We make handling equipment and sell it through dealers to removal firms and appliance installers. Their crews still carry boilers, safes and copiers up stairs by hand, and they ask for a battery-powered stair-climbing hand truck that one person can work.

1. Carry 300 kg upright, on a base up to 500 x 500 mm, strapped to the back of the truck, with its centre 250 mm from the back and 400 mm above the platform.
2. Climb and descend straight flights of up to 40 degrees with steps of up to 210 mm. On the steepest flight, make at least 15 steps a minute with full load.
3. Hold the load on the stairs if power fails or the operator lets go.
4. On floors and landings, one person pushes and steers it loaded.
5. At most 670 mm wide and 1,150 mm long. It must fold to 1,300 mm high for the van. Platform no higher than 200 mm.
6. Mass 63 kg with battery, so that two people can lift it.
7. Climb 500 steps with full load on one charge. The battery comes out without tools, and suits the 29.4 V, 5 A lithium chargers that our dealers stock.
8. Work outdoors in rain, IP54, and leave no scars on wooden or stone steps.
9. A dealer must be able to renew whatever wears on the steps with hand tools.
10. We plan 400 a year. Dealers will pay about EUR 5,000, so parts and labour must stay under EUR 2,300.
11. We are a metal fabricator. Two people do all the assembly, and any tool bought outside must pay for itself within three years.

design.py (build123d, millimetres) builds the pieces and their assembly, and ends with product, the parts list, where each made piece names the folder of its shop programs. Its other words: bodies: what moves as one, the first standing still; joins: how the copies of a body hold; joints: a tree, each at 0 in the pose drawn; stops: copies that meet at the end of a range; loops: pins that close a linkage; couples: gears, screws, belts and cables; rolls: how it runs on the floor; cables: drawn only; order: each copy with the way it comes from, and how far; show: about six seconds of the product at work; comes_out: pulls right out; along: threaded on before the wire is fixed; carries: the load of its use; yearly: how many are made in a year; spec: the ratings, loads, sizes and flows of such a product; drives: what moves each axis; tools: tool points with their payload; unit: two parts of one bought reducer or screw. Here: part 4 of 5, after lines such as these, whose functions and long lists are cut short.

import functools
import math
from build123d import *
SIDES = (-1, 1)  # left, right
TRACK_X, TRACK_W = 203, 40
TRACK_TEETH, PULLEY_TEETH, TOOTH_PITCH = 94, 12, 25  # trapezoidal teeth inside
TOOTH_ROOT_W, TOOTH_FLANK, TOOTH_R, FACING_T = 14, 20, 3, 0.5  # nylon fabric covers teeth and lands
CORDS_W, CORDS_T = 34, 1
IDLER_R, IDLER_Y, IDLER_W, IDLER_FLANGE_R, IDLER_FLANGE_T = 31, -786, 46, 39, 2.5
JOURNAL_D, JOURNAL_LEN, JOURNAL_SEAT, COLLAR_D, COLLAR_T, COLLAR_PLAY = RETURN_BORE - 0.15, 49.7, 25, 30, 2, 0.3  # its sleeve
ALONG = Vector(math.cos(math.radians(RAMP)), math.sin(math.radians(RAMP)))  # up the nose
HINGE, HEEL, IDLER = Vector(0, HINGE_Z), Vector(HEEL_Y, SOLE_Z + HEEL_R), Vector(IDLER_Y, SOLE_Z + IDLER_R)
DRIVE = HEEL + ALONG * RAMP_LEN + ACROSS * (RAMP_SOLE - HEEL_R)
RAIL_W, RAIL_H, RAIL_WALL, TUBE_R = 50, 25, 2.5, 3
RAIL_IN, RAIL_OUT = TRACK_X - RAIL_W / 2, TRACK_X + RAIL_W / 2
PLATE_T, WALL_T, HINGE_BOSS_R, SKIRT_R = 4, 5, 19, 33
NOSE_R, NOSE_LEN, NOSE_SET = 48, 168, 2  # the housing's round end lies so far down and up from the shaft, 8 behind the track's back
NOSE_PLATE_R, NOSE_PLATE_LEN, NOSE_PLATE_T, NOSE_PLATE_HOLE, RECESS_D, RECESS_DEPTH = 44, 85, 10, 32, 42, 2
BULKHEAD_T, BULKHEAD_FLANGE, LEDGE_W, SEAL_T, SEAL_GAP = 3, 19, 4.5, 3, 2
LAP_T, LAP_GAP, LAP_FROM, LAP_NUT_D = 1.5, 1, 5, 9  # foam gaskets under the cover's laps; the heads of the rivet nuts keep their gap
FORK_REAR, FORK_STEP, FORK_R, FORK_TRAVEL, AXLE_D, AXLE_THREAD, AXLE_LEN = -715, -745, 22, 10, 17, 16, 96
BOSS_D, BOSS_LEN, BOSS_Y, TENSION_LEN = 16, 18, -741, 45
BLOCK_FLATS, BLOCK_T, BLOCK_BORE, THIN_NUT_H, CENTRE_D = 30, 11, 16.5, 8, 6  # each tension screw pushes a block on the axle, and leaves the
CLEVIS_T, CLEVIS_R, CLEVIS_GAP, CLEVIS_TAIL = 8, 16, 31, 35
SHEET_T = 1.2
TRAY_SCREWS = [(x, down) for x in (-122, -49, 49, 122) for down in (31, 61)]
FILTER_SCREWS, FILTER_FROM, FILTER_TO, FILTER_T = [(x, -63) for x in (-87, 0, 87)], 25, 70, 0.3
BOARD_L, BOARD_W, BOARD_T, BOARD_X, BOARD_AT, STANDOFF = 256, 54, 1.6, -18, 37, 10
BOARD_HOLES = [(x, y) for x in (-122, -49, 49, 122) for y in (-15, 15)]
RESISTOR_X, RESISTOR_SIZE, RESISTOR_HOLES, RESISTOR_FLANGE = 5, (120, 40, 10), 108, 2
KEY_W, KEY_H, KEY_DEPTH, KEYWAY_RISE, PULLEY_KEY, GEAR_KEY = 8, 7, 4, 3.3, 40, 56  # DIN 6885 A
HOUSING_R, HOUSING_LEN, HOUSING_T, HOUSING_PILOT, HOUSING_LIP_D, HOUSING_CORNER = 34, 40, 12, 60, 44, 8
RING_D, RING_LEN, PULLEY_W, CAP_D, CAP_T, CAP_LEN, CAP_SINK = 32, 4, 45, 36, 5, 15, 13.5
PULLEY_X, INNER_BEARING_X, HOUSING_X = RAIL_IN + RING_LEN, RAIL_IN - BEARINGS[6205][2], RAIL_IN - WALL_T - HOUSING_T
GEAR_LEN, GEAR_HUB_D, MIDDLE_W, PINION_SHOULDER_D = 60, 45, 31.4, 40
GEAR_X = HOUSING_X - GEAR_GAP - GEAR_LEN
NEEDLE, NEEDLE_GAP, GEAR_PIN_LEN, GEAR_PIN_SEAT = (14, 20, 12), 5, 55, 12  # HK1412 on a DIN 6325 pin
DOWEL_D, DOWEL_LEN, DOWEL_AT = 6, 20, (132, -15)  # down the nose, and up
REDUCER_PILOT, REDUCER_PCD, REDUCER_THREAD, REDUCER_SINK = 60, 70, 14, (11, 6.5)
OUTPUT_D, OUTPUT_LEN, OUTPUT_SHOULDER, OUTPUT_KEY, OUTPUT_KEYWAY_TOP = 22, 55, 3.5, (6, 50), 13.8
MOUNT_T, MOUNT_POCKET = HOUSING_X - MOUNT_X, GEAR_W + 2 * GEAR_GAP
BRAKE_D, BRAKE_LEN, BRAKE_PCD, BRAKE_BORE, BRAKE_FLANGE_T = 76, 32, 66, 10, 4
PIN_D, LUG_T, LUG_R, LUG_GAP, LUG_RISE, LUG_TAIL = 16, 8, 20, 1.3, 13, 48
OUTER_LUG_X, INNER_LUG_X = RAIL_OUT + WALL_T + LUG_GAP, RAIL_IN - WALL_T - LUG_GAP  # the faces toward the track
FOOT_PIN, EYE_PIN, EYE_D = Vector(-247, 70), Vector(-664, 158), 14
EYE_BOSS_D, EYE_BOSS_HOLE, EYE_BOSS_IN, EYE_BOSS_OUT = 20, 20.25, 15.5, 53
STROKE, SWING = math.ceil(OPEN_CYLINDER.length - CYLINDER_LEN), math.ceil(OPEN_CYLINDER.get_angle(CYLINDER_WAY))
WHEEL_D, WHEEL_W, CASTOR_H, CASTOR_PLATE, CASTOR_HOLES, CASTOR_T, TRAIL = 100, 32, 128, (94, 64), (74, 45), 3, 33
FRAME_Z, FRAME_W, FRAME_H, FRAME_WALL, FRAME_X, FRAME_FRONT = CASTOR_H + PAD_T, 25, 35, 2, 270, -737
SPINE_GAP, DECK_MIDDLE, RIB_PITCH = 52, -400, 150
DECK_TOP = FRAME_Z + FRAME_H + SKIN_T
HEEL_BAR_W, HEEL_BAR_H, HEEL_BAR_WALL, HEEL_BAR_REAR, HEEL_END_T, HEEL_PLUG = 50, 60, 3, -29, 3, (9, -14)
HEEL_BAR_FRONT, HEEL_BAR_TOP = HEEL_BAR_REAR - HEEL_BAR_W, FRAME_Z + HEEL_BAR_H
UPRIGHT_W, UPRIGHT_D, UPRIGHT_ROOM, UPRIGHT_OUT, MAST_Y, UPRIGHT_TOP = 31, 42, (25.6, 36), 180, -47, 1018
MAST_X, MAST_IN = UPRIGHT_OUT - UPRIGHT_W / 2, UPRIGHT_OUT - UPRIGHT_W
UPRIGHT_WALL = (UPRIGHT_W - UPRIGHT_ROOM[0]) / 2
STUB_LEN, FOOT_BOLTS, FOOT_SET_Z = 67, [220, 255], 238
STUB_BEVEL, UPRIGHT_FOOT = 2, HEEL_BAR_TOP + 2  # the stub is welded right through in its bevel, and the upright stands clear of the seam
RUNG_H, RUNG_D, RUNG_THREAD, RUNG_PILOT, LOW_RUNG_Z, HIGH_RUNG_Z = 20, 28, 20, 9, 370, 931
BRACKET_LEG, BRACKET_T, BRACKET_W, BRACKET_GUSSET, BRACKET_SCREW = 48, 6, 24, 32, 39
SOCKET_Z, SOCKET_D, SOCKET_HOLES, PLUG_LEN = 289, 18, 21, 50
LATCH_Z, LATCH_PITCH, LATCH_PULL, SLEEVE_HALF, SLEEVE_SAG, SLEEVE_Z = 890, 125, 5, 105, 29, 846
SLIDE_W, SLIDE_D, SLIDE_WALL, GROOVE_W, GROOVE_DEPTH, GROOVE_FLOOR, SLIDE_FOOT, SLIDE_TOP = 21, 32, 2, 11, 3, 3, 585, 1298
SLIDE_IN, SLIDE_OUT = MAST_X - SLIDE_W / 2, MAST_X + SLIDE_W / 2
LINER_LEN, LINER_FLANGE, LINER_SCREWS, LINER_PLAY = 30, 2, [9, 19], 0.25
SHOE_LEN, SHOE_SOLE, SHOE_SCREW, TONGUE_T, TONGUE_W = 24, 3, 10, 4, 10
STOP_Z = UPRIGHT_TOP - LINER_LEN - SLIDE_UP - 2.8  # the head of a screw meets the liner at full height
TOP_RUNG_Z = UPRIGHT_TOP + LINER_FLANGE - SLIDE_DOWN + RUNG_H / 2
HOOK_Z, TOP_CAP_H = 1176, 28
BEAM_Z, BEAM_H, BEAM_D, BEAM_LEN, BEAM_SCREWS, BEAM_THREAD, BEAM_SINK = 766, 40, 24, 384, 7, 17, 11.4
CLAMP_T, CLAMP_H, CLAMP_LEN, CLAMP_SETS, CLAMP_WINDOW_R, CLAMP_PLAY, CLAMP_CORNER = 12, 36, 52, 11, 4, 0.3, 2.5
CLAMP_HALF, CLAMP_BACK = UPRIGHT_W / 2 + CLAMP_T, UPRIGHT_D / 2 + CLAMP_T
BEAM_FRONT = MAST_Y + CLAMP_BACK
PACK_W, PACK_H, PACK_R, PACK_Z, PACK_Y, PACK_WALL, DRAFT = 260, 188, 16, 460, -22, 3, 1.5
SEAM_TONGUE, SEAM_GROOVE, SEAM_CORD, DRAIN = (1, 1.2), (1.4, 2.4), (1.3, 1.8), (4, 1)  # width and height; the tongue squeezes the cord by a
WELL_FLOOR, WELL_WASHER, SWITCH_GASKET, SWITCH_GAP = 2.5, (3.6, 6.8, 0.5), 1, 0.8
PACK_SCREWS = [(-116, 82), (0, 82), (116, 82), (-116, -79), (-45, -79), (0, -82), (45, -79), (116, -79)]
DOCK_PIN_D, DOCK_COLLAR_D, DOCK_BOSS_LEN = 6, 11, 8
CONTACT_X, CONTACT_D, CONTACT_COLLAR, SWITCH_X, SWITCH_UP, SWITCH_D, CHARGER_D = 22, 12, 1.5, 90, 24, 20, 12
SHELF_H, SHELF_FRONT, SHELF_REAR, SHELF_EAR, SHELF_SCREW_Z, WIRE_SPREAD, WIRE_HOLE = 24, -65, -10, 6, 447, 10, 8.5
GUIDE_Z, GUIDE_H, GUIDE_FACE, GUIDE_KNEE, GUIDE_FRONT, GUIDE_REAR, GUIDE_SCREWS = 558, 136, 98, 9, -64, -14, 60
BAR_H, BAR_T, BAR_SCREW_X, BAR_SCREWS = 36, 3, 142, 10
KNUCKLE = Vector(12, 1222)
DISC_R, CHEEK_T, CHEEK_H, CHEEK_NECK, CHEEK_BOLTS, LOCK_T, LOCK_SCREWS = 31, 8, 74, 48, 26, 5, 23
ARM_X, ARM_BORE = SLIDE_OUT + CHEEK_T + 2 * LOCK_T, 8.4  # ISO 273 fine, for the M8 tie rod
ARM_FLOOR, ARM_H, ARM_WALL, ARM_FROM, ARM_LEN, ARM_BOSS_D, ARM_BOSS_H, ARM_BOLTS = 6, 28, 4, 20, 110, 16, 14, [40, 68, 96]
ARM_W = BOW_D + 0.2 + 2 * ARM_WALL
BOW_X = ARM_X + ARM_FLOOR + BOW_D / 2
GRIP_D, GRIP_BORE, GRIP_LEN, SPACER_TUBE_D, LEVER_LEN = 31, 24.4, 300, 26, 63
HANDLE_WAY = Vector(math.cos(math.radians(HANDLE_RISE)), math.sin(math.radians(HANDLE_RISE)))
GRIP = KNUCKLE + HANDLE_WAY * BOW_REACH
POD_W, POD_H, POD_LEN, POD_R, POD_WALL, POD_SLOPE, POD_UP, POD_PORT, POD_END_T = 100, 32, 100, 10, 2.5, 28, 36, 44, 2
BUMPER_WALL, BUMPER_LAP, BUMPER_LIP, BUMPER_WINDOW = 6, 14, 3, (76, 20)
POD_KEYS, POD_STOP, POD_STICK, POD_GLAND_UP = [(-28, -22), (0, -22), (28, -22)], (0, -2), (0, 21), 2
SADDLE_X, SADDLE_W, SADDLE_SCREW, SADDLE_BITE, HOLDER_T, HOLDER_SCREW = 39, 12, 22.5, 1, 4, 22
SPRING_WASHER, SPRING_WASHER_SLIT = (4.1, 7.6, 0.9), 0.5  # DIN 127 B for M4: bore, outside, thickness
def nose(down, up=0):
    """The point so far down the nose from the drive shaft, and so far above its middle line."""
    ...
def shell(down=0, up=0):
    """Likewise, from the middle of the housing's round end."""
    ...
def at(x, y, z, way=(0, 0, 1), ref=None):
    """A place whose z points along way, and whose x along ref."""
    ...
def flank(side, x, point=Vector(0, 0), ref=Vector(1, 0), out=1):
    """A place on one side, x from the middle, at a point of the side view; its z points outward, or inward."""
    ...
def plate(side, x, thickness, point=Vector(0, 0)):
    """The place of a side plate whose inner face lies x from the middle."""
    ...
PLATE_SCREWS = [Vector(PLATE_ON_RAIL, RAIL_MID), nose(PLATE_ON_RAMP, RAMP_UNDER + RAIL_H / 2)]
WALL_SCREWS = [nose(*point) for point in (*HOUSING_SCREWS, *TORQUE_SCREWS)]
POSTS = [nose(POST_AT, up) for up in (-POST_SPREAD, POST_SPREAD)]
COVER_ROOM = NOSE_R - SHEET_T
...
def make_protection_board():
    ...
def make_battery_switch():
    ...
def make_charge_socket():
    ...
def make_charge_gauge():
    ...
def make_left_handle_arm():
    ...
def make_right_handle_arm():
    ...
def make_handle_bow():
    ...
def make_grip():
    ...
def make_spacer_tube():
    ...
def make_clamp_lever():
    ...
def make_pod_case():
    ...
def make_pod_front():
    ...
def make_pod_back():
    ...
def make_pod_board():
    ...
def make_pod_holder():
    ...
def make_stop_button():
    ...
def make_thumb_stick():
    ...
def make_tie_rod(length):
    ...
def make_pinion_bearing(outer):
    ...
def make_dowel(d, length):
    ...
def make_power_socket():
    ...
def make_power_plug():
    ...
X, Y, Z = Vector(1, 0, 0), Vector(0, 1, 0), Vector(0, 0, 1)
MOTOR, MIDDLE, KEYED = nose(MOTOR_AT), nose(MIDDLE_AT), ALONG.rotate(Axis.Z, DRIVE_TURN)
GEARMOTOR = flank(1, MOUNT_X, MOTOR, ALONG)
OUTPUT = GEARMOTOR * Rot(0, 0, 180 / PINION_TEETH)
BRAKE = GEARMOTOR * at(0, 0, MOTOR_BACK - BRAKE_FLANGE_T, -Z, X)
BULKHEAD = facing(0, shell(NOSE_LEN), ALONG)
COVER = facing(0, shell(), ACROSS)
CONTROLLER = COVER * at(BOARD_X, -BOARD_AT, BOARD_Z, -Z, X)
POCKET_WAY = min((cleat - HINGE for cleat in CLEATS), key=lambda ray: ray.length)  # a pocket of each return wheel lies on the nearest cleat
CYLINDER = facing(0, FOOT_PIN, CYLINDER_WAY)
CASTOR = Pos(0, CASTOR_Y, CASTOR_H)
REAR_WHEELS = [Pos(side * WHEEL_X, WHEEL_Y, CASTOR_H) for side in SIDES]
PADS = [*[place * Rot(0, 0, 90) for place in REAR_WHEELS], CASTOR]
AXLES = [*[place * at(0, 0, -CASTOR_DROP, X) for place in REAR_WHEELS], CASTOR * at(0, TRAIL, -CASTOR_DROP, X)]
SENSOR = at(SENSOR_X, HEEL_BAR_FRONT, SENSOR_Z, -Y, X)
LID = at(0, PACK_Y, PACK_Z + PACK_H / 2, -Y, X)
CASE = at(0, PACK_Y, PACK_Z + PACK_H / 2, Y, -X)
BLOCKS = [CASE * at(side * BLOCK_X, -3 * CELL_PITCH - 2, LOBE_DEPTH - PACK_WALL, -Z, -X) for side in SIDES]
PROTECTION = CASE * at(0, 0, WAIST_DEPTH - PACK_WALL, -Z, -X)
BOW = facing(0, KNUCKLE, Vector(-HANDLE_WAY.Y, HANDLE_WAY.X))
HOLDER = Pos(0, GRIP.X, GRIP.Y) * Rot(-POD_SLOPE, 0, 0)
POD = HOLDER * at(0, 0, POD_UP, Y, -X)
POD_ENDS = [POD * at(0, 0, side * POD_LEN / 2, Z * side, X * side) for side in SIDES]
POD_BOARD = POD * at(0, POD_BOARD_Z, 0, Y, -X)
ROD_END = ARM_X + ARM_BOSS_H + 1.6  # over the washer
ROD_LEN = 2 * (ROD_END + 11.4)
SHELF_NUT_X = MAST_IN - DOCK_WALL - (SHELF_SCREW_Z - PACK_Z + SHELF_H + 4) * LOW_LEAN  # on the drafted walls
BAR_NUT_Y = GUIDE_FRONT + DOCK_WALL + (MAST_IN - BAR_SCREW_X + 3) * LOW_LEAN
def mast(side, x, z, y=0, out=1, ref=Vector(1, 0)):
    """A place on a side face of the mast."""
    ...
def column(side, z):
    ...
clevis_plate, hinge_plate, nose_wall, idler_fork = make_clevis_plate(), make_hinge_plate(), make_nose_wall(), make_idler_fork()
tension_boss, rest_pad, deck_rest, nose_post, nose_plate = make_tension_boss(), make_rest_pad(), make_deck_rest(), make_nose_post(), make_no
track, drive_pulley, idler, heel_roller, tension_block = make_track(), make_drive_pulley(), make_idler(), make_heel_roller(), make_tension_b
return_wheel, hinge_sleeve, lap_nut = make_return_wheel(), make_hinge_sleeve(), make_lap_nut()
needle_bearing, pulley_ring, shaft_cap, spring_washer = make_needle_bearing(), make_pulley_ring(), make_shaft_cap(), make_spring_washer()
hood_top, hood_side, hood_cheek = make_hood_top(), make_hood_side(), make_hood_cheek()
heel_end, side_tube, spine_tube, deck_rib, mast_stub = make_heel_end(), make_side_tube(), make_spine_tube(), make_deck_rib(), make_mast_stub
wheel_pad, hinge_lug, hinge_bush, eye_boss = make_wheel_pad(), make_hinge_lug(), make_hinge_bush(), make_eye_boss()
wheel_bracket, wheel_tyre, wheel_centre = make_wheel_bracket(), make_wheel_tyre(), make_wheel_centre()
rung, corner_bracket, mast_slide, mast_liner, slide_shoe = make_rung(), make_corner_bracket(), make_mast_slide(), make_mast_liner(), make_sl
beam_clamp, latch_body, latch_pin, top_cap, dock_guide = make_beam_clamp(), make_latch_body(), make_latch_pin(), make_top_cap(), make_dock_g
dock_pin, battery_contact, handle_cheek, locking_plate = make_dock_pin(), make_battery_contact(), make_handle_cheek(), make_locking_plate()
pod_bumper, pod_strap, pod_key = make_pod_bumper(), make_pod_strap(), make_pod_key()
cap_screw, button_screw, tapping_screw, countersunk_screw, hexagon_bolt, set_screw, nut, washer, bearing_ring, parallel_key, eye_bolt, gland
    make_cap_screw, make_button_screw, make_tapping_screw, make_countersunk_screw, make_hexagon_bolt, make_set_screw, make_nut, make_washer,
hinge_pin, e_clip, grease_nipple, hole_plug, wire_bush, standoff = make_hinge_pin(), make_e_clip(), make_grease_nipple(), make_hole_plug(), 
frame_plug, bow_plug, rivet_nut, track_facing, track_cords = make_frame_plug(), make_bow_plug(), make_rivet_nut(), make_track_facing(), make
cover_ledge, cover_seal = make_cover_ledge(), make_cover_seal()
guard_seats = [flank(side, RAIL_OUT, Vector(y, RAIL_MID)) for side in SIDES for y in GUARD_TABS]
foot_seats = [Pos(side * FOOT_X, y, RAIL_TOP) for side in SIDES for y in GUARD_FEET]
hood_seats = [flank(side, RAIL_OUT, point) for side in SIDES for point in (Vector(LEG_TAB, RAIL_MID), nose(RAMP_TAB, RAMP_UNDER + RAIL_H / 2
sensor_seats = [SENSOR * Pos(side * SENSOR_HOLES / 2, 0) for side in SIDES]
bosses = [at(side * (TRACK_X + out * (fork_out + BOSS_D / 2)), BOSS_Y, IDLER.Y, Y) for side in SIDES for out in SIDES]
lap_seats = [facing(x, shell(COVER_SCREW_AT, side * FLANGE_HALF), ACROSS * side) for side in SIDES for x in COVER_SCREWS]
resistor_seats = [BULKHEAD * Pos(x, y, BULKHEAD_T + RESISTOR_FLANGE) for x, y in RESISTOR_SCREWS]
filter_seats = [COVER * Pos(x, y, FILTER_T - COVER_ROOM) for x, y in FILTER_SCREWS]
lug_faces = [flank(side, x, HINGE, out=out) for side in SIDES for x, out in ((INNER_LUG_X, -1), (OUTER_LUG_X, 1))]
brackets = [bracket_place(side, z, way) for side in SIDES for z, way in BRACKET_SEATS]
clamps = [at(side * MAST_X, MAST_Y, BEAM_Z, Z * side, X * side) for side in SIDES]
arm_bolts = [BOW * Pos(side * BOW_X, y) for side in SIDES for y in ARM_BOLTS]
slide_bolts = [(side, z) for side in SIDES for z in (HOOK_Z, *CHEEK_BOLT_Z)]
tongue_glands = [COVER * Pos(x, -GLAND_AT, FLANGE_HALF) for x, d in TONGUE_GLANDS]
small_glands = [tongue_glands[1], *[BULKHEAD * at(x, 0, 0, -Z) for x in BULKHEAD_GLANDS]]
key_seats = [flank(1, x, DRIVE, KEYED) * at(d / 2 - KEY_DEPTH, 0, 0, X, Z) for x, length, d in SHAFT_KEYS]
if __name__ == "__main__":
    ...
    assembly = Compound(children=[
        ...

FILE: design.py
        *[flank(side, TRACK_X - AXLE_LEN / 2, IDLER, out=-1) * grease_nipple for side in SIDES],  # Grease nipple
        *[place * Pos(0, 0, IDLER_Y + BLOCK_FLATS / 2 + TENSION_LEN - BOSS_Y) * set_screw(8, TENSION_LEN) for place in bosses],  # Tension screw
        *[flank(side, RAIL_IN + COLLAR_T + COLLAR_PLAY, HINGE, POCKET_WAY) * return_wheel for side in SIDES],  # Return wheel
        *[plate(side, RAIL_OUT, WALL_T) * hinge_plate for side in SIDES],  # Hinge plate
        *[flank(side, RAIL_IN - WALL_T, point, out=-1) * cap_screw(8, RAIL_W + 2 * WALL_T) for side in SIDES for point in PLATE_SCREWS],  # Hinge plate screw
        *[flank(1, side * TRACK_X, DRIVE, ALONG) * track for side in SIDES],  # Track
        *[flank(1, side * TRACK_X, DRIVE, ALONG) * track_cords for side in SIDES],  # Track cords
        *[flank(1, side * TRACK_X, DRIVE, ALONG) * track_facing for side in SIDES],  # Track facing

        flank(-1, HOUSING_X, DRIVE, ALONG) * make_bearing_housing(),  # Bearing housing-1
        flank(1, HOUSING_X, DRIVE, ALONG) * make_gear_plate(),  # Gear plate-1
        *[flank(side, RAIL_IN, point) * button_screw(6, 16) for side, points in ((-1, WALL_SCREWS[:2]), (1, WALL_SCREWS)) for point in points],  # Housing screw
        *[flank(-1, RAIL_IN, point) * button_screw(6, 12) for point in WALL_SCREWS[2:]],  # Blanking screw
        *[flank(-1, RAIL_IN - WALL_T, point, out=-1) * nut(6) for point in WALL_SCREWS[2:]],  # Blanking nut
        *[flank(side, INNER_BEARING_X, DRIVE) * bearing_ring(6205, True) for side in SIDES],  # Main bearing outer
        *[flank(side, INNER_BEARING_X, DRIVE) * bearing_ring(6205, False) for side in SIDES],  # Main bearing inner
        flank(1, 0, DRIVE, KEYED) * make_drive_shaft(),  # Drive shaft-1
        *[place * parallel_key(PULLEY_KEY) for place in key_seats[:2]],  # Pulley key
        key_seats[2] * parallel_key(GEAR_KEY),  # Gear key-1
        flank(1, GEAR_X, DRIVE, KEYED) * make_shaft_gear(),  # Shaft gear-1
        flank(1, GEAR_X + GEAR_LEN, DRIVE) * make_gear_ring(),  # Gear ring-1
        *[flank(side, PULLEY_X, DRIVE, KEYED) * drive_pulley for side in SIDES],  # Drive pulley
        *[flank(side, RAIL_IN, DRIVE) * pulley_ring for side in SIDES],  # Pulley ring
        *[flank(side, RAIL_OUT, DRIVE, ALONG) * nose_plate for side in SIDES],  # Nose plate
        *[flank(side, RAIL_OUT + NOSE_PLATE_T - 0.04, point) * countersunk_screw(8, 25) for side in SIDES for point in POSTS],  # Nose plate screw
        *[flank(side, PULLEY_X + PULLEY_W, DRIVE) * shaft_cap for side in SIDES],  # Shaft cap
        *[flank(side, PULLEY_X + PULLEY_W + CAP_LEN - 0.03, DRIVE) * countersunk_screw(6, 30) for side in SIDES],  # Cap screw
        GEARMOTOR * make_motor_mount(),  # Motor mount-1
        flank(1, HOUSING_X - DOWEL_LEN / 2, nose(*DOWEL_AT)) * make_dowel(DOWEL_D, DOWEL_LEN),  # Mount dowel-1
        flank(1, HOUSING_X - MOUNT_POCKET - GEAR_PIN_SEAT, MIDDLE) * make_dowel(NEEDLE[0], GEAR_PIN_LEN),  # Gear pin-1
        flank(1, HOUSING_X - (MOUNT_POCKET + MIDDLE_W) / 2, MIDDLE, ALONG) * make_middle_gear(),  # Middle gear-1
        *[flank(1, HOUSING_X - MOUNT_POCKET / 2 + side * NEEDLE_GAP / 2, MIDDLE, out=side) * needle_bearing for side in SIDES],  # Needle bearing
        OUTPUT * Pos(0, 0, OUTPUT_SHOULDER) * make_pinion(),  # Pinion-1
        flank(1, HOUSING_X, MOTOR) * make_pinion_bearing(True),  # Pinion bearing outer-1
        flank(1, HOUSING_X, MOTOR) * make_pinion_bearing(False),  # Pinion bearing inner-1
        GEARMOTOR * make_reducer_housing(),  # Reducer housing-1
        OUTPUT * make_reducer_carrier(),  # Reducer carrier-1
        GEARMOTOR * make_motor_housing(),  # Motor housing-1
        GEARMOTOR * make_motor_stator(),  # Motor stator-1
        GEARMOTOR * make_motor_rotor(),  # Motor rotor-1
        *[GEARMOTOR * Pos(point + Z * (MOUNT_T + HOUSING_T - REDUCER_SINK[1])) * cap_screw(6, 65) for point in REDUCER_SCREWS],  # Reducer screw
        BRAKE * Pos(0, 0, -BRAKE_FLANGE_T) * make_brake_flange(),  # Brake flange-1
        BRAKE * make_brake_body(),  # Brake body-1
        BRAKE * make_brake_disc(),  # Brake disc-1
        *[BRAKE * place * Pos(0, 0, BRAKE_LEN) * cap_screw(4, 45) for place in PolarLocations(BRAKE_PCD / 2, 3)],  # Brake screw
        BULKHEAD * Pos(RESISTOR_X, 0, BULKHEAD_T) * make_brake_resistor(),  # Brake resistor-1
        *[place * spring_washer for place in resistor_seats],  # Resistor washer
        *[place * Pos(0, 0, SPRING_WASHER[2]) * button_screw(4, 6) for place in resistor_seats],  # Resistor screw

        *[flank(side, RAIL_IN - 2 * WALL_T, shell(), ALONG) * cover_seal for side in SIDES],  # Cover seal
        *[place * lap_nut for place in lap_seats],  # Lap nut
        COVER * Pos(0, 0, FLANGE_HALF) * make_upper_gasket(),  # Upper gasket-1
        COVER * Pos(0, 0, -FLANGE_HALF - LAP_T) * make_lower_gasket(),  # Lower gasket-1
        COVER * make_nose_cover(),  # Nose cover-1
        COVER * Pos(0, 0, -COVER_ROOM) * make_vent_filter(),  # Vent filter-1
        *[place * at(0, 0, -FILTER_T - SHEET_T, -Z) * washer(3.2, 7, 0.5) for place in filter_seats],  # Vent washer
        *[place * at(0, 0, -FILTER_T - SHEET_T - 0.5, -Z) * button_screw(3, 8) for place in filter_seats],  # Filter screw
        *[place * washer(3.2, 7, 0.5) for place in filter_seats],  # Filter washer
        *[place * Pos(0, 0, 0.5) * nut(3, "lock") for place in filter_seats],  # Filter nut
        *[place * Pos(0, 0, LAP_GAP + SHEET_T) * button_screw(4, 12) for place in lap_seats],  # Cover screw
        *[COVER * Pos(x, -down, NOSE_R) * washer(3.2, 7, 0.5) for x, down in TRAY_SCREWS],  # Tray washer
        *[COVER * Pos(x, -down, NOSE_R + 0.5) * button_screw(3, 5) for x, down in TRAY_SCREWS],  # Tray screw
        CONTROLLER * make_controller_board(),  # Controller board-1
        *[CONTROLLER * Pos(x, y, -STANDOFF) * standoff for x, y in BOARD_HOLES],  # Standoff
        *[COVER * Pos(x, y, COVER_ROOM - 0.04) * countersunk_screw(3, 8) for x, y in TRAY_HOLES],  # Standoff screw
        *[CONTROLLER * Pos(x, y, BOARD_T) * button_screw(3, 6) for x, y in BOARD_HOLES],  # Board screw
        tongue_glands[0] * gland(16, 10),  # Power gland-1
        tongue_glands[0] * at(0, 0, -BULKHEAD_T, -Z) * gland_nut(16),  # Power gland nut-1
        *[place * gland(12, 6) for place in small_glands],  # Gland
        *[place * at(0, 0, -BULKHEAD_T, -Z) * gland_nut(12) for place in small_glands],  # Gland nut
        Pos(-TRACK_X, 0, 0) * make_left_track_guard(),  # Left track guard-1
        Pos(TRACK_X, 0, 0) * make_right_track_guard(),  # Right track guard-1
        *[place * rivet_nut for place in guard_seats],  # Guard nut
        *[place * Pos(0, 0, SHEET_T) * button_screw(4, 10) for place in guard_seats],  # Guard screw
        *[place * rivet_nut for place in foot_seats],  # Guard foot nut
        *[place * Pos(0, 0, SHEET_T) * button_screw(4, 10) for place in foot_seats],  # Guard foot screw
        *[flank(1, side * TRACK_X) * hood_top for side in SIDES],  # Hood top
        *[plate(side, RAIL_OUT, SHEET_T) * hood_side for side in SIDES],  # Hood side
        *[plate(side, RAIL_IN - SHEET_T, SHEET_T) * hood_cheek for side in SIDES],  # Hood cheek
        *[place * rivet_nut for place in hood_seats],  # Hood nut
        *[place * Pos(0, 0, SHEET_T) * button_screw(4, 10) for place in hood_seats],  # Hood screw

        CYLINDER * make_cylinder_gearcase(),  # Cylinder gearcase-1
        CYLINDER * make_cylinder_body(),  # Cylinder body-1
        CYLINDER * make_cylinder_rod(),  # Cylinder rod-1
        flank(1, CLEVIS_GAP / 2 + CLEVIS_T, FOOT_PIN) * make_foot_pin(),  # Foot pin-1
        flank(1, EYE_BOSS_OUT, EYE_PIN) * make_eye_pin(),  # Eye pin-1
        *[flank(-1, grip / 2 + 0.27, point, Vector(0, -1)) * e_clip for grip, point in ((FOOT_GRIP, FOOT_PIN), (EYE_GRIP, EYE_PIN))],  # Pin clip

        flank(1, 0, Vector(HEEL_BAR_REAR - HEEL_BAR_W / 2, FRAME_Z + HEEL_BAR_H / 2)) * make_heel_bar(),  # Heel bar-1
        *[plate(side, FRAME_X - HEEL_END_T, HEEL_END_T, Vector(HEEL_BAR_REAR - HEEL_BAR_W / 2, FRAME_Z + HEEL_BAR_H / 2)) * heel_end for side in SIDES],  # Heel end
        *[flank(side, FRAME_X, Vector(HEEL_BAR_REAR - HEEL_BAR_W / 2, FRAME_Z + HEEL_BAR_H / 2) + Vector(HEEL_PLUG)) * button_screw(6, 8) for side in SIDES],  # Vent screw
        *[at(side * (FRAME_X - FRAME_W / 2), HEEL_BAR_FRONT, FRAME_Z + FRAME_H / 2, -Y, X) * side_tube for side in SIDES],  # Side tube
        *[at(side * (SPINE_GAP + FRAME_W) / 2, HEEL_BAR_FRONT, FRAME_Z + FRAME_H / 2, -Y, X) * spine_tube for side in SIDES],  # Spine tube
        *[flank(side, EYE_BOSS_IN, EYE_PIN) * eye_boss for side in SIDES],  # Eye boss
        flank(1, 0, Vector(FRAME_FRONT + FRAME_W / 2, FRAME_Z + FRAME_H / 2)) * make_front_tube(),  # Front tube-1
        *[flank(side, FRAME_X, Vector(FRAME_FRONT + FRAME_W / 2, FRAME_Z + FRAME_H / 2)) * frame_plug for side in SIDES],  # Frame plug
        *[flank(side, SPINE_GAP / 2 + FRAME_W, Vector(DECK_MIDDLE + k * RIB_PITCH, FRAME_Z + FRAME_H / 2)) * deck_rib for side in SIDES for k in (-1, 0, 1)],  # Deck rib
        *[column(side, HEEL_BAR_TOP) * mast_stub for side in SIDES],  # Mast stub
        *[place * wheel_pad for place in PADS],  # Wheel pad
        *[plate(side, x, LUG_T, HINGE) * hinge_lug for side in SIDES for x in (INNER_LUG_X - LUG_T, OUTER_LUG_X)],  # Hinge lug
        *[place * hinge_bush for place in lug_faces],  # Hinge bush
        *[flank(side, OUTER_LUG_X + LUG_T, HINGE) * hinge_pin for side in SIDES],  # Hinge pin
        *[flank(side, OUTER_LUG_X + LUG_T - HINGE_GRIP - 0.02, HINGE, Vector(0, -1), -1) * e_clip for side in SIDES],  # Hinge clip
        Pos(0, 0, FRAME_Z + FRAME_H) * make_deck_skin(),  # Deck skin-1
        *[Pos(x, y, DECK_TOP) * tapping_screw(4.8, 9.5) for x, y in SKIN_HOLES],  # Skin screw
        *[place * wheel_bracket for place in REAR_WHEELS],  # Wheel bracket
        CASTOR * make_castor_plate(),  # Castor plate-1
        CASTOR * make_castor_fork(),  # Castor fork-1
        *[place * wheel_tyre for place in AXLES[:2]],  # Wheel tyre
        *[place * wheel_centre for place in AXLES[:2]],  # Wheel centre
        AXLES[2] * wheel_tyre,  # Castor tyre-1
        AXLES[2] * wheel_centre,  # Castor centre-1
        *[pad * hole * at(0, 0, -CASTOR_T, -Z) * hexagon_bolt(8, 16) for pad in PADS for hole in GridLocations(*CASTOR_HOLES, 2, 2)],  # Wheel bolt
        SENSOR * make_tilt_sensor(),  # Tilt sensor-1
        *[place * rivet_nut for place in sensor_seats],  # Sensor nut
        *[place * Pos(0, 0, 3) * button_screw(4, 12) for place in sensor_seats],  # Sensor screw

        column(-1, UPRIGHT_FOOT) * make_left_upright(),  # Left upright-1
        column(1, UPRIGHT_FOOT) * make_right_upright(),  # Right upright-1
        *[mast(side, x, z, out=out) * washer(8.4, 16, 1.6) for side in SIDES for x, out in ((MAST_IN, -1), (UPRIGHT_OUT, 1)) for z in FOOT_BOLTS],  # Foot washer
        *[mast(side, UPRIGHT_OUT + 1.6, z) * button_screw(8, 40) for side in SIDES for z in FOOT_BOLTS],  # Foot bolt
        *[mast(side, MAST_IN - 1.6, z, out=-1) * nut(8, "dome") for side in SIDES for z in FOOT_BOLTS],  # Foot nut
        *[at(side * MAST_X, MAST_Y + FRAME_H / 2 + 5, FOOT_SET_Z, Y) * set_screw(5, 5) for side in SIDES],  # Foot set screw
        *[mast(1, 0, z, ref=Vector(way, 0)) * rung for z, way in ((LOW_RUNG_Z, -1), (HIGH_RUNG_Z, 1))],  # Rung
        *[place * corner_bracket for place in brackets],  # Corner bracket
        *[place * at(BRACKET_SCREW, BRACKET_T, 0, Y) * tapping_screw(4.8, 13) for place in brackets],  # Rung screw
        *[place * at(BRACKET_T, BRACKET_SCREW, 0, X) * tapping_screw(4.8, 13) for place in brackets],  # Bracket screw
        *[column(side, UPRIGHT_TOP) * mast_liner for side in SIDES],  # Mast liner
        *[mast(side, MAST_IN, UPRIGHT_TOP - down, out=-1) * tapping_screw(2.9, 6.5) for side in SIDES for down in LINER_SCREWS],  # Liner screw
        *[mast(side, MAST_IN, LATCH_Z, out=-1, ref=Vector(0, 1)) * latch_body for side in SIDES],  # Latch body
        *[mast(side, MAST_IN, LATCH_Z, out=-1, ref=Vector(0, 1)) * latch_pin for side in SIDES],  # Latch pin
        flank(1, 0, Vector(BEAM_FRONT + BEAM_D / 2, BEAM_Z)) * make_strap_beam(),  # Strap beam-1
        *[place * beam_clamp for place in clamps],  # Beam clamp
        *[at(x, BEAM_FRONT + BEAM_D - 0.07, BEAM_Z, Y) * countersunk_screw(5, 35) for x in BEAM_HOLES],  # Beam screw
        *[place * at(CLAMP_HALF, 0, side * CLAMP_SETS, X) * set_screw(4, CLAMP_T) for place in clamps for side in SIDES],  # Clamp screw
        *[flank(side, BEAM_LEN / 2, Vector(BEAM_FRONT + BEAM_D / 2, BEAM_Z), Vector(0, 1)) * eye_bolt(8, 13, 20, 36) for side in SIDES],  # Strap eye
        mast(1, MAST_IN, SOCKET_Z, out=-1) * make_power_socket(),  # Power socket-1
        *[mast(1, MAST_IN - 3, z, y, -1) * tapping_screw(2.9, 9.5) for y, z in SOCKET_SCREWS],  # Socket screw
        mast(1, MAST_IN, SOCKET_Z, out=-1) * make_power_plug(),  # Power plug-1

        Pos(0, 0, PACK_Z) * make_dock_shelf(),  # Dock shelf-1
        *[Pos(side * CONTACT_X, PACK_Y, PACK_Z) * dock_pin for side in SIDES],  # Dock pin
        *[at(side * CONTACT_X, PACK_Y, PACK_Z - DOCK_BOSS_LEN, -Z) * nut(6) for side in SIDES],  # Dock nut
        *[at(side * MAST_IN, 0, GUIDE_Z, Z * -side, X * -side) * dock_guide for side in SIDES],  # Dock guide
        *[mast(side, MAST_IN + UPRIGHT_WALL, SHELF_SCREW_Z) * button_screw(4, 12) for side in SIDES],  # Shelf screw
        *[mast(side, SHELF_NUT_X, SHELF_SCREW_Z, out=-1) * nut(4, "lock") for side in SIDES],  # Shelf nut
        *[mast(side, MAST_IN + UPRIGHT_WALL, z) * tapping_screw(3.5, 9.5) for side in SIDES for z in DOCK_SCREWS[1:]],  # Guide screw
        *[mast(1, MAST_IN, SHELF_SCREW_Z, side * WIRE_SPREAD, -1) * wire_bush for side in SIDES],  # Wire bush
        *[mast(side, UPRIGHT_OUT, z) * hole_plug for side in SIDES for z in DOCK_SCREWS],  # Hole plug
        at(0, GUIDE_FRONT, GUIDE_Z, -Y, X) * make_dock_bar(),  # Dock bar-1
        *[at(side * BAR_SCREW_X, GUIDE_FRONT - BAR_T, GUIDE_Z + way * BAR_SCREWS, -Y) * button_screw(3, 12) for side in SIDES for way in SIDES],  # Bar screw
        *[at(side * BAR_SCREW_X, BAR_NUT_Y, GUIDE_Z + way * BAR_SCREWS, Y) * nut(3, "lock") for side in SIDES for way in SIDES],  # Bar nut
        CASE * make_battery_case(),  # Battery case-1
        LID * make_battery_lid(),  # Battery lid-1
        LID * Pos(0, 0, SEAM_GROOVE[1] - SEAM_CORD[1]) * make_battery_seal(),  # Battery seal-1
        *[LID * Pos(x, y, WELL_FLOOR) * washer(*WELL_WASHER) for x, y in PACK_SCREWS],  # Battery washer
        *[LID * Pos(x, y, WELL_FLOOR + WELL_WASHER[2]) * tapping_screw(3.5, 9.5) for x, y in PACK_SCREWS],  # Battery screw
        BLOCKS[0] * make_large_cell_block(),  # Large cell block-1
        BLOCKS[1] * make_small_cell_block(),  # Small cell block-1
        PROTECTION * make_protection_board(),  # Protection board-1
        *[Pos(side * CONTACT_X, PACK_Y, PACK_Z) * battery_contact for side in SIDES],  # Battery contact
        CASE * SWITCH_PLACE * washer(SWITCH_D, SWITCH_D + 3, SWITCH_GASKET),  # Switch gasket-1
        CASE * SWITCH_PLACE * Pos(0, 0, SWITCH_GAP) * make_battery_switch(),  # Battery switch-1
        CASE * GAUGE_PLACE * make_charge_gauge(),  # Charge gauge-1
        CASE * CHARGER_PLACE * make_charge_socket(),  # Charge socket-1

        *[column(side, SLIDE_FOOT) * mast_slide for side in SIDES],  # Mast slide
        *[column(side, SLIDE_FOOT) * slide_shoe for side in SIDES],  # Slide shoe
        *[mast(side, SLIDE_OUT - GROOVE_DEPTH, SLIDE_FOOT + SHOE_SCREW) * tapping_screw(2.9, 9.5) for side in SIDES],  # Shoe screw
        *[mast(side, SLIDE_OUT - GROOVE_DEPTH, STOP_Z) * tapping_screw(2.9, 6.5) for side in SIDES],  # Stop screw
        mast(1, 0, TOP_RUNG_Z) * make_top_rung(),  # Top rung-1
        *[mast(side, SLIDE_IN + GROOVE_DEPTH + GROOVE_FLOOR, TOP_RUNG_Z) * cap_screw(6, 20) for side in SIDES],  # Top rung screw
        *[column(side, SLIDE_TOP) * top_cap for side in SIDES],  # Top cap
        *[mast(side, SLIDE_OUT, HOOK_Z) * eye_bolt(6, 32, 15, 28) for side in SIDES],  # Hook eye
        *[plate(side, SLIDE_OUT, CHEEK_T, KNUCKLE) * handle_cheek for side in SIDES],  # Handle cheek

        *[mast(side, SLIDE_OUT + CHEEK_T, z) * button_screw(6, 40) for side in SIDES for z in CHEEK_BOLT_Z],  # Cheek bolt
        *[mast(side, SLIDE_IN, z, out=-1) * washer(6.4, 17, 3) for side, z in slide_bolts],  # Slide washer
        *[mast(side, SLIDE_IN - 3, z, out=-1) * nut(6, "lock") for side, z in slide_bolts],  # Slide nut
        flank(1, 0, KNUCKLE) * make_spacer_tube(),  # Spacer tube-1
        *[flank(side, SLIDE_OUT + CHEEK_T, KNUCKLE) * locking_plate for side in SIDES],  # Fixed locking plate
        *[flank(side, SLIDE_OUT, KNUCKLE, out=-1) * Pos(0, way * LOCK_SCREWS) * cap_screw(4, 12) for side in SIDES for way in SIDES],  # Fixed plate screw
        *[flank(side, ARM_X, KNUCKLE, HANDLE_WAY, -1) * locking_plate for side in SIDES],  # Turning locking plate
        *[flank(side, ARM_X + ARM_FLOOR, KNUCKLE, HANDLE_WAY) * Pos(0, way * LOCK_SCREWS) * cap_screw(4, 10) for side in SIDES for way in SIDES],  # Turning plate screw
        flank(-1, ARM_X, KNUCKLE, HANDLE_WAY) * make_left_handle_arm(),  # Left handle arm-1
        flank(1, ARM_X, KNUCKLE, HANDLE_WAY) * make_right_handle_arm(),  # Right handle arm-1
        BOW * make_handle_bow(),  # Handle bow-1
        *[BOW * at(side * BOW_X, ARM_FROM, 0, -Y) * bow_plug for side in SIDES],  # Bow plug
        *[place * Pos(0, 0, ARM_W / 2) * button_screw(6, 45) for place in arm_bolts],  # Arm bolt
        *[place * at(0, 0, -ARM_W / 2, -Z) * nut(6, "lock") for place in arm_bolts],  # Arm nut
        flank(1, 0, GRIP) * make_grip(),  # Grip-1
        flank(1, ROD_LEN / 2, KNUCKLE) * make_tie_rod(ROD_LEN),  # Tie rod-1
        *[flank(side, ARM_X + ARM_BOSS_H, KNUCKLE) * washer(8.4, 16, 1.6) for side in SIDES],  # Rod washer
        flank(1, ROD_END, KNUCKLE) * nut(8, "lock"),  # Rod nut-1
        flank(-1, ROD_END, KNUCKLE, Vector(-0.2, -1)) * make_clamp_lever(),  # Clamp lever-1

        HOLDER * make_pod_holder(),  # Pod holder-1
        *[HOLDER * Pos(side * SADDLE_X, 0) * pod_strap for side in SIDES],  # Pod strap
        *[HOLDER * at(side * SADDLE_X, way * SADDLE_SCREW, -5, -Z) * tapping_screw(3.5, 16) for side in SIDES for way in SIDES],  # Strap screw
        *[HOLDER * at(0, way * HOLDER_SCREW, POD_UP - POD_H / 2 - HOLDER_T, -Z) * tapping_screw(3.5, 9.5) for way in SIDES],  # Holder screw
        POD * make_pod_case(),  # Pod case-1
        POD_BOARD * make_pod_board(),  # Pod board-1
        POD_ENDS[0] * make_pod_front(),  # Pod front-1
        POD_ENDS[1] * make_pod_back(),  # Pod back-1
        *[place * Pos(0, 0, POD_END_T) * pod_bumper for place in POD_ENDS],  # Pod bumper
        *[place * Pos(side * POD_PORT, 0, POD_END_T + BUMPER_LIP) * tapping_screw(2.9, 16) for place in POD_ENDS for side in SIDES],  # Pod screw
        POD_ENDS[0] * Pos(0, POD_GLAND_UP, POD_END_T) * gland(8, 4.5),  # Pod gland-1
        *[POD * at(x, POD_H / 2, z, Y) * pod_key for x, z in POD_KEYS],  # Pod key
        POD * at(POD_STOP[0], POD_H / 2, POD_STOP[1], Y) * make_stop_button(),  # Stop button-1
        POD * at(POD_STICK[0], POD_H / 2, POD_STICK[1], Y) * make_thumb_stick(),  # Thumb stick-1
    ])


# ---------------------------------------------------------------- parts list: name, count, and how it is had
def made(material, finish, **more):
    return {"material": material, "finish": finish, **more}


def bought(name, material=None, finish=None, grams=None, *threads, **more):
    entry = {"bought": name, "material": material, "finish": finish or name.startswith("ISO") and ZINC, "grams": grams, "threads": list(threads), **more}
    return {key: value for key, value in entry.items() if value}


def thread(male, d, pitch, start, end, x=0, y=0):
    return {"male": male, "d": d, "pitch": pitch, "from": [round(x, 3), round(y, 3), start], "to": [round(x, 3), round(y, 3), end]}


def tapped_circle(d, pitch, start, end, pcd, count, first=0):
    return [thread(False, d, pitch, start, end, place.position.X, place.position.Y) for place in PolarLocations(pcd / 2, count, first)]


S235, S355, DC01, C45, TURNING_STEEL, STAINLESS = "mild steel S235", "structural steel S355", "steel DC01", "steel C45", "free-cutting steel 11SMnPb30", "stainless steel 304"
GEAR_STEEL, PROFILE, ALLOY = "case-hardening steel 16MnCr5", "aluminium 6063-T6", "aluminium 6061-T6"
GREY, SILVER, BLUE, DARK_BLUE, ANODISED, ZINC = "#8d9094 paint", "#d4d5d8 paint", "#1f35b5 paint", "#231c78 plastic", "#e3e4e6 anodised aluminium", "zinc steel"
BLACK_FLAKE, A2 = "#26272a zinc flake steel", "stainless steel"  # for screws in the weather: the dark ones, and those that lie on stainless, chrome or the deck's aluminium skin
GEAR_MOTOR = "brushless planetary gear motor 80 mm, 24 V 500 W 3000 rpm with Hall sensors, reducer 100 to 1, output shaft 22 x 55"
SPRING_BRAKE = "spring-applied brake 2 N m, 24 V, bore 10, 76 x 36, with steel friction flange and adjustable air gap"
ACTUATOR = f"electric linear actuator 24 V 15 A, 12000 N, 10 mm/s, stroke {STROKE}, ball screw with load-holding brake, end switches and position potentiometer"
FIXED_CASTOR, SWIVEL_CASTOR = [f"{kind}, 100 x 32 elastic rubber, plate 94 x 64, 200 kg" for kind in ("fixed castor", "swivel castor with side brake")]
PLUNGER = "index plunger M10x1 with pull ring and spring, pin 6, travel 5"
RIVET_NUT = bought("flush steel rivet nut M4, grip to 3, as set", ZINC, ZINC, 1.1, thread(False, 4, 0.7, -4.2, -8.7))
PATCH = "with thread lock patch, DIN 267-28"  # it holds without preload: on plastic that creeps, and on a short grip
PINION_BEARING = "deep groove ball bearing 6907-2RS, 35 x 55 x 10"

# Machine screws that have no lock nut or patch go in with medium thread locker
PARTS = [
    ("Rail", 2, made(S355, GREY)), ("Ramp", 2, made(S355, GREY)), ("Bearer", 1, made(S355, GREY)), ("Tie", 1, made(S355, GREY)),
    ("Clevis plate", 2, made(S355, GREY)), ("Nose wall", 2, made(S355, GREY)), ("Hinge sleeve", 2, made(STAINLESS, "stainless steel")), ("Bulkhead", 1, made(S235, GREY)),
    ("Cover ledge", 2, made(S235, GREY)), ("Controller tray", 1, made(S235, GREY)), ("Nose post", 4, made(S235, GREY)),
    ("Idler fork", 4, made(S355, GREY)), ("Tension boss", 4, made(S235, GREY)), ("Rest pad", 2, made(S235, GREY)), ("Deck rest", 2, made(S235, GREY)),
    ("Buffer", 2, bought("self-adhesive rubber pad 20 x 3", "rubber", "black rubber", 1.2)),
    # the strips are of the ultra-high-molecular grade of polyethylene
    ("Rail strip", 2, made("HDPE", "#c9ccd1 plastic")), ("Ramp strip", 2, made("HDPE", "#c9ccd1 plastic")),
    ("Rail nut", 8, RIVET_NUT), ("Ramp nut", 4, RIVET_NUT), ("Strip screw", 12, bought(f"ISO10642 M4x16 {PATCH}")),

    ("Heel roller", 2, made(ALLOY, "#26272a anodised aluminium")), ("Heel bearing outer", 4, bought("BEARING 6000")), ("Heel bearing inner", 4, bought("BEARING 6000")),
    ("Heel sleeve", 2, made(TURNING_STEEL, "steel")), ("Heel ring", 4, made(TURNING_STEEL, ZINC)),
    ("Heel washer", 2, bought("ISO7089 M10")), ("Heel bolt", 2, bought("ISO4762 M10x80")), ("Heel nut", 2, bought("ISO7040 M10")),
    ("Idler", 2, made(ALLOY, "aluminium")), ("Idler bearing outer", 4, bought("BEARING 6003")), ("Idler bearing inner", 4, bought("BEARING 6003")),
    ("Idler sleeve", 2, made(TURNING_STEEL, "steel")), ("Idler ring", 4, made(TURNING_STEEL, ZINC)), ("Idler axle", 2, made(C45, ZINC, threads=[thread(True, AXLE_THREAD, 2, side * AXLE_LEN / 2, side * (RAIL_W / 2 + 5)) for side in SIDES])),
    ("Tension block", 4, made(TURNING_STEEL, ZINC)), ("Axle nut", 4, bought("ISO4035 M16")),
    ("Grease nipple", 2, bought("short straight grease nipple with M6 thread", "steel", ZINC, 2.5, thread(True, 6, 1, 0, -5.5))),
    ("Tension screw", 4, bought(f"ISO4026 M8x{TENSION_LEN}")),
    ("Return wheel", 2, made("acetal (POM)", "black plastic")), ("Hinge plate", 2, made(S355, GREY)), ("Hinge plate screw", 4, bought(f"ISO4762 M8x{RAIL_W + 2 * WALL_T}")),
    ("Track", 2, made("rubber NR", "#2b2b2d rubber")),
    ("Track cords", 2, bought(f"endless band of rubber-dipped aramid cords, {CORDS_W} x {CORDS_T} x {TRACK_TEETH * TOOTH_PITCH}, 25 kN", "aramid cord", "#2b2b2d rubber", 96)),
    ("Track facing", 2, bought(f"endless sleeve of rubber-dipped nylon stretch fabric, {TRACK_W} x {FACING_T}", "fabric", "#2b2b2d rubber", 69)),

    ("Bearing housing", 1, made(ALLOY, "aluminium")), ("Gear plate", 1, made(ALLOY, "aluminium")), ("Housing screw", 6, bought("ISO7380 M6x16")),
    ("Blanking screw", 2, bought("ISO7380 M6x12")), ("Blanking nut", 2, bought("ISO4032 M6")),
    ("Main bearing outer", 2, bought("BEARING 6205")), ("Main bearing inner", 2, bought("BEARING 6205")), ("Drive shaft", 1, made(C45, "steel")),
    ("Pulley key", 2, bought(f"parallel key DIN6885 A 8 x 7 x {PULLEY_KEY}, steel C45", C45, "bright steel", 16.8)),
    ("Gear key", 1, bought(f"parallel key DIN6885 A 8 x 7 x {GEAR_KEY}, steel C45", C45, "bright steel", 23.9)),
    ("Shaft gear", 1, made(GEAR_STEEL, "steel")), ("Gear ring", 1, made(TURNING_STEEL, "steel")), ("Drive pulley", 2, made(ALLOY, "aluminium")), ("Pulley ring", 2, made(TURNING_STEEL, ZINC)),
    ("Nose plate", 2, made(ALLOY, "aluminium")), ("Nose plate screw", 4, bought("ISO10642 M8x25")), ("Shaft cap", 2, made(ALLOY, "aluminium")), ("Cap screw", 2, bought("ISO10642 M6x30")),
    ("Motor mount", 1, made(ALLOY, "aluminium")), ("Mount dowel", 1, bought(f"hardened dowel pin {DOWEL_D} m6 x {DOWEL_LEN}, steel, ISO 8734", "hardened steel", "bright steel", 4.4)),
    ("Gear pin", 1, bought(f"hardened dowel pin {NEEDLE[0]} m6 x {GEAR_PIN_LEN}, steel, ISO 8734", "hardened steel", "bright steel", 66)),
    ("Middle gear", 1, made(GEAR_STEEL, "steel")), ("Needle bearing", 2, bought("drawn cup needle bearing HK1412, 14 x 20 x 12", "hardened steel", "steel", 10.5)), ("Pinion", 1, made(GEAR_STEEL, "steel")),
    ("Pinion bearing outer", 1, bought(PINION_BEARING, "bearing steel", "steel", 37)), ("Pinion bearing inner", 1, bought(PINION_BEARING, "bearing steel", "steel", 43)),
    ("Reducer housing", 1, bought(GEAR_MOTOR, "steel and aluminium", "aluminium", 1600, *tapped_circle(6, 1, 0, -REDUCER_THREAD, REDUCER_PCD, 4, 45))),
    ("Reducer carrier", 1, bought(GEAR_MOTOR, "steel", "steel", 1450)),
    ("Motor housing", 1, bought(GEAR_MOTOR, "aluminium", "black paint", 630, *tapped_circle(4, 0.7, MOTOR_BACK, MOTOR_BACK + 11, BRAKE_PCD, 3))),
    ("Motor stator", 1, bought(GEAR_MOTOR, "steel and copper", "copper", 1250)), ("Motor rotor", 1, bought(GEAR_MOTOR, "steel", "steel", 680)), ("Reducer screw", 4, bought("ISO4762 M6x65")),
    ("Brake flange", 1, bought(SPRING_BRAKE, "nitrided steel", "steel", 127)),
    ("Brake body", 1, bought(SPRING_BRAKE, S235, ZINC, 597)), ("Brake disc", 1, bought(SPRING_BRAKE, "steel hub, aluminium disc with linings", "black", 53)), ("Brake screw", 3, bought("ISO4762 M4x45")),
    ("Brake resistor", 1, bought("flat aluminium-cased brake resistor 5.6 ohm 150 W, with leads", "aluminium", "aluminium", 110)),
    ("Resistor washer", 2, bought("spring lock washer M4, DIN 127 B, 4.1 x 7.6 x 0.9", "spring steel", ZINC, 0.2)), ("Resistor screw", 2, bought(f"ISO7380 M4x6 {PATCH}")),

    ("Cover seal", 2, bought(f"self-adhesive closed-cell EPDM foam tape {WALL_T} x {SEAL_T}", "foam", "black rubber", 1)),
    ("Lap nut", 8, bought("flat-head steel rivet nut M4, grip to 3, as set", ZINC, ZINC, 1.6, thread(False, 4, 0.7, -4.5, -10))),
    ("Upper gasket", 1, made("foam", "black rubber")), ("Lower gasket", 1, made("foam", "black rubber")),  # closed-cell EPDM, self-adhesive
    ("Vent filter", 1, bought(f"self-adhesive water-repellent vent membrane {FILTER_SIZE[0]} x {FILTER_SIZE[1]}", "fabric", "black", 2)),
    ("Vent washer", 3, bought("NYLON M3", finish="black plastic")), ("Filter screw", 3, bought("ISO7380 M3x8")), ("Filter washer", 3, bought("ISO7089 M3")), ("Filter nut", 3, bought("ISO10511 M3")),
    ("Nose cover", 1, made(DC01, BLUE)), ("Cover screw", 8, bought("ISO7380 M4x12")), ("Tray washer", 8, bought("NYLON M3", finish="black plastic")),
    ("Tray screw", 8, bought("ISO7380 M3x5", finish=BLACK_FLAKE)), ("Controller board", 1, made("FR4", "green")),
    ("Standoff", 8, bought("brass spacer M3 x 10, hexagonal, tapped through", "brass", "brass", 1.8, thread(False, 3, 0.5, 0, 5), thread(False, 3, 0.5, STANDOFF, 5))),
    ("Standoff screw", 8, bought("ISO10642 M3x8")), ("Board screw", 8, bought("ISO7380 M3x6")),
    ("Power gland", 1, bought("nylon cable gland M16, cable 5 to 10", "PA6", "black plastic", 6, thread(True, 16, 1.5, 0, -10))),
    ("Power gland nut", 1, bought("nylon gland locknut M16", "PA6", "black plastic", 1.5, thread(False, 16, 1.5, 0, 4.5))),
    ("Gland", 3, bought("nylon cable gland M12, cable 3 to 6.5", "PA6", "black plastic", 3.5, thread(True, 12, 1.5, 0, -8))),
    ("Gland nut", 3, bought("nylon gland locknut M12", "PA6", "black plastic", 1, thread(False, 12, 1.5, 0, 4.5))),
    ("Left track guard", 1, made(DC01, BLUE)), ("Right track guard", 1, made(DC01, BLUE)),
    ("Guard nut", 4, RIVET_NUT), ("Guard screw", 4, bought("ISO7380 M4x10")), ("Guard foot nut", 4, RIVET_NUT), ("Guard foot screw", 4, bought("ISO7380 M4x10")),
    ("Hood top", 2, made(DC01, BLUE)), ("Hood side", 2, made(DC01, BLUE)), ("Hood cheek", 2, made(DC01, BLUE)), ("Hood nut", 4, RIVET_NUT), ("Hood screw", 4, bought("ISO7380 M4x10")),

    ("Cylinder gearcase", 1, bought(ACTUATOR, "aluminium and steel", "aluminium", 1100)), ("Cylinder body", 1, bought(ACTUATOR, "steel", "black paint", 2400)),
    ("Cylinder rod", 1, bought(ACTUATOR, "stainless steel", "chrome", 1000)),
    ("Foot pin", 1, made(C45, ZINC)), ("Eye pin", 1, made(C45, ZINC)), ("Pin clip", 2, bought("DIN6799 12")),

    ("Heel bar", 1, made(S355, SILVER)), ("Heel end", 2, made(S235, SILVER)), ("Vent screw", 2, bought("ISO7380 M6x8")),
    ("Side tube", 2, made(S355, SILVER)), ("Spine tube", 2, made(S355, SILVER)), ("Eye boss", 2, made(S355, SILVER)), ("Front tube", 1, made(S355, SILVER)), ("Deck rib", 6, made(S355, SILVER)),
    ("Frame plug", 2, bought("ribbed plug for 25 x 35 x 2 tube", "LDPE", "black plastic", 3)),
    ("Mast stub", 2, made(S355, SILVER)), ("Wheel pad", 3, made(S235, SILVER)), ("Hinge lug", 4, made(S355, SILVER)), ("Hinge bush", 4, made("phosphor bronze", "bronze")),
    ("Hinge pin", 2, made(C45, ZINC)), ("Hinge clip", 2, bought("DIN6799 12")),
    ("Deck skin", 1, made("aluminium 5052-H32", ANODISED)), ("Skin screw", 4, bought("TAPPING 4.8x9.5", A2, A2)),
    ("Wheel bracket", 2, bought(FIXED_CASTOR, "steel", ZINC, 330)), ("Wheel tyre", 2, bought(FIXED_CASTOR, "rubber", "#27496d rubber", 130)), ("Wheel centre", 2, bought(FIXED_CASTOR, "PA6", "black plastic", 110)),
    ("Castor plate", 1, bought(SWIVEL_CASTOR, "steel", ZINC, 240)), ("Castor fork", 1, bought(SWIVEL_CASTOR, "steel", ZINC, 420)),
    ("Castor tyre", 1, bought(SWIVEL_CASTOR, "rubber", "#27496d rubber", 130)), ("Castor centre", 1, bought(SWIVEL_CASTOR, "PA6", "black plastic", 110)), ("Wheel bolt", 12, bought("ISO4017 M8x16")),
    ("Tilt sensor", 1, bought("potted inclination sensor 5 V 10 mA, analogue output, IP67", "ABS", "black plastic", 35)), ("Sensor nut", 2, RIVET_NUT), ("Sensor screw", 2, bought("ISO7380 M4x12")),

    ("Left upright", 1, made(PROFILE, ANODISED)), ("Right upright", 1, made(PROFILE, ANODISED)),
    ("Foot washer", 8, bought("ISO7089 M8")), ("Foot bolt", 4, bought("ISO7380 M8x40")), ("Foot nut", 4, bought("DIN1587 M8")), ("Foot set screw", 2, bought("ISO4026 M5x5", finish=BLACK_FLAKE)),
    ("Rung", 2, made(PROFILE, ANODISED)), ("Corner bracket", 4, made(PROFILE, "aluminium")), ("Rung screw", 4, bought("TAPPING 4.8x13")), ("Bracket screw", 4, bought("TAPPING 4.8x13")),
    ("Mast liner", 2, made("HDPE", "#a9d3ee plastic")), ("Liner screw", 4, bought("TAPPING 2.9x6.5")),
    ("Latch body", 2, bought(PLUNGER, "steel", ZINC, 7, thread(True, 10, 1, 0, -7))), ("Latch pin", 2, bought(PLUNGER, "stainless steel", "steel", 6)),
    ("Strap beam", 1, made(PROFILE, ANODISED)), ("Beam clamp", 2, made(ALLOY, "#1c4fa8 anodised aluminium")), ("Beam screw", 4, bought("ISO10642 M5x35")), ("Clamp screw", 4, bought(f"ISO4026 M4x{CLAMP_T}")),
    ("Strap eye", 2, bought("eye bolt DIN580 M8, 140 kg, stainless A2", "stainless steel", "stainless steel", 47, thread(True, 8, 1.25, 0, -13))),
    ("Power socket", 1, bought("round flange socket, 4 poles of 25 A, IP65", "zinc", "chrome", 22, thread(True, 20, 1, 16, 6))), ("Socket screw", 4, bought("TAPPING 2.9x9.5", A2, A2)),
    ("Power plug", 1, bought("round cable plug with screw ring, 4 poles of 25 A, IP65", "zinc", "chrome", 45, thread(False, 20, 1, 7, 16))),

    ("Dock shelf", 1, made("ABS V0", DARK_BLUE)), ("Dock guide", 2, made("ABS V0", DARK_BLUE)),
    ("Dock pin", 2, bought("bullet contact pin 6 mm, 60 A, with collar and M6 shank", "brass", "gold", 9, thread(True, 6, 1, -DOCK_SEAT, -DOCK_BOSS_LEN - 7))), ("Dock nut", 2, bought("ISO4032 M6")),
    ("Shelf screw", 2, bought("ISO7380 M4x12")), ("Shelf nut", 2, bought("ISO10511 M4")), ("Guide screw", 4, bought("TAPPING 3.5x9.5")),
    ("Hole plug", 6, bought("shallow snap-in blanking cap for a 12 mm hole", "PA6", "light grey plastic", 0.4)),
    ("Wire bush", 2, bought("snap-in nylon bush for a 6 mm hole, bore 4.2", "PA6", "black plastic", 0.2)),
    ("Dock bar", 1, made("aluminium 5052-H32", ANODISED)), ("Bar screw", 4, bought("ISO7380 M3x12")), ("Bar nut", 4, bought("ISO10511 M3")),
    ("Battery case", 1, made("ABS V0", DARK_BLUE)), ("Battery lid", 1, made("ABS V0", DARK_BLUE)),
    ("Battery seal", 1, bought(f"closed-cell silicone sponge cord {SEAM_CORD[0]} x {SEAM_CORD[1]}", "foam", "black rubber", 1)),
    ("Battery washer", 8, bought("nylon sealing washer 3.6 x 6.8 x 0.5, captive on its screw", "PA6", "black plastic", 0.02)), ("Battery screw", 8, bought("TAPPING 3.5x9.5", finish=BLACK_FLAKE)),
    ("Large cell block", 1, bought("lithium-ion block 4S5P of 18650 cells, 14.4 V 17.5 Ah", "cells in holders", "#3aa06a plastic", 1000)),
    ("Small cell block", 1, bought("lithium-ion block 3S5P of 18650 cells, 10.8 V 17.5 Ah", "cells in holders", "#3aa06a plastic", 750)),
    ("Protection board", 1, bought("7S lithium protection board 50 A with balancer, thermistor, switch input and 50 A fuse", "FR4", "green", 90)),
    ("Battery contact", 2, bought("bullet contact socket 6 mm, 60 A, in a nylon insulator", "brass and PA6", "black plastic", 8)),
    ("Switch gasket", 1, bought("flat EPDM panel gasket 20 x 23 x 1", "rubber EPDM", "black rubber", 0.1)),
    ("Battery switch", 1, bought("round snap-in rocker switch 20 mm, 6 A, with rubber cap, IP65", "PA6", "black plastic", 6)),
    ("Charge gauge", 1, bought("self-adhesive five-bar colour charge gauge for 7S lithium, 29.4 V 5 mA, IP65", "PC", "black plastic", 3)),
    ("Charge socket", 1, bought("snap-in charging socket 29.4 V 5 A with sealing rubber flange and flap, IP65", "PA6", "black rubber", 5)),

    ("Mast slide", 2, made(PROFILE, ANODISED)), ("Slide shoe", 2, made("HDPE", "#a9d3ee plastic")), ("Shoe screw", 2, bought("TAPPING 2.9x9.5")), ("Stop screw", 2, bought("TAPPING 2.9x6.5")),
    ("Top rung", 1, made(PROFILE, ANODISED)), ("Top rung screw", 2, bought("ISO4762 M6x20")),
    ("Top cap", 2, bought("push-on vinyl end cap for 21 x 32 tube", "PVC", DARK_BLUE, 7)),
    ("Hook eye", 2, bought("long-shank eye bolt M6 x 32, stainless A2", "stainless steel", "stainless steel", 22, thread(True, 6, 1, 0, -32))),
    ("Handle cheek", 2, made(ALLOY, "aluminium")), ("Cheek bolt", 4, bought("ISO7380 M6x40")),
    ("Slide washer", 6, bought("heavy washer DIN 7349 M6, 17 x 3", A2, A2, 4.6)), ("Slide nut", 6, bought("ISO7040 M6", A2, A2)),
    ("Spacer tube", 1, made(PROFILE, "#2f9fe6 anodised aluminium")),
    *[(f"{kind} locking plate", 2, bought("serrated locking plate 62 x 5, 60 face teeth, 2 x M4", "sintered steel", "steel", 100, *tapped_circle(4, 0.7, 0, LOCK_T, 2 * LOCK_SCREWS, 2, 90))) for kind in ("Fixed", "Turning")],
    ("Fixed plate screw", 4, bought("ISO4762 M4x12")), ("Turning plate screw", 4, bought("ISO4762 M4x10")),
    ("Left handle arm", 1, made(ALLOY, "aluminium")), ("Right handle arm", 1, made(ALLOY, "aluminium", threads=[thread(False, 8, 1.25, ARM_BOSS_H, 0)])),
    ("Handle bow", 1, made(STAINLESS, "polished stainless steel")), ("Bow plug", 2, bought("ribbed plug for 25 x 1.5 tube", "LDPE", "black plastic", 2)),
    ("Arm bolt", 6, bought("ISO7380 M6x45")), ("Arm nut", 6, bought("ISO7040 M6")),
    ("Grip", 1, made("foam", "#1f35c8 rubber")), ("Tie rod", 1, bought(f"ROD M8x{ROD_LEN:.0f}")), ("Rod washer", 2, bought("ISO7089 M8")), ("Rod nut", 1, bought("ISO7040 M8")),
    ("Clamp lever", 1, bought(f"clamping lever with M8 bush, {LEVER_LEN} long", "zinc", "black paint", 70, thread(False, 8, 1.25, 0, 14))),

    ("Pod holder", 1, made("PA12", "black plastic")), ("Pod strap", 2, made("PA12", "black plastic")), ("Strap screw", 4, bought("TAPPING 3.5x16")), ("Holder screw", 2, bought("TAPPING 3.5x9.5")),
    ("Pod case", 1, made(PROFILE, ANODISED)), ("Pod board", 1, made("FR4", "green")), ("Pod front", 1, made("aluminium 5052-H32", ANODISED)), ("Pod back", 1, made("aluminium 5052-H32", ANODISED)),
    ("Pod bumper", 2, made("rubber EPDM", "#1f35b5 rubber")), ("Pod screw", 4, bought("TAPPING 2.9x16")),
    ("Pod gland", 1, bought("brass cable gland M8 x 0.75, cable 3 to 5", "brass", "black", 6, thread(True, 8, 0.75, 0, -6))),
    ("Pod key", 3, bought("sealed illuminated push button M12, make contact, 24 V 0.4 A, 5 V 10 mA lamp in its cap, with lead and plug", "PA6", "black plastic", 4, thread(True, 12, 0.75, 0, -10))),
    ("Stop button", 1, bought("sealed latching stop button M12, break contact, 24 V 2 A, with lead and plug", "PA6", "red plastic", 4, thread(True, 12, 0.75, 0, -10))),
    ("Thumb stick", 1, bought("two-axis Hall thumb stick M16, 5 V, with lead and plug", "PA6", "black rubber", 12, thread(True, 16, 1, 0, -12))),
]
COUNT = {name: count for name, count, entry in PARTS}


def every(*names):
    return [f"{name}-{k + 1}" for name in names for k in range(COUNT[name])]


def on(side, *names):
    """The copies on the left (-1) or on the right (1)."""
    return [copy for name in names for copy in (every(name)[:COUNT[name] // 2] if side < 0 else every(name)[COUNT[name] // 2:])]


def between(first, last):
    names = list(COUNT)
    return names[names.index(first):names.index(last) + 1]


def xyz(vector):
    return [round(value, 3) + 0 for value in Vector(vector)]


HAND = {-1: "left", 1: "right"}
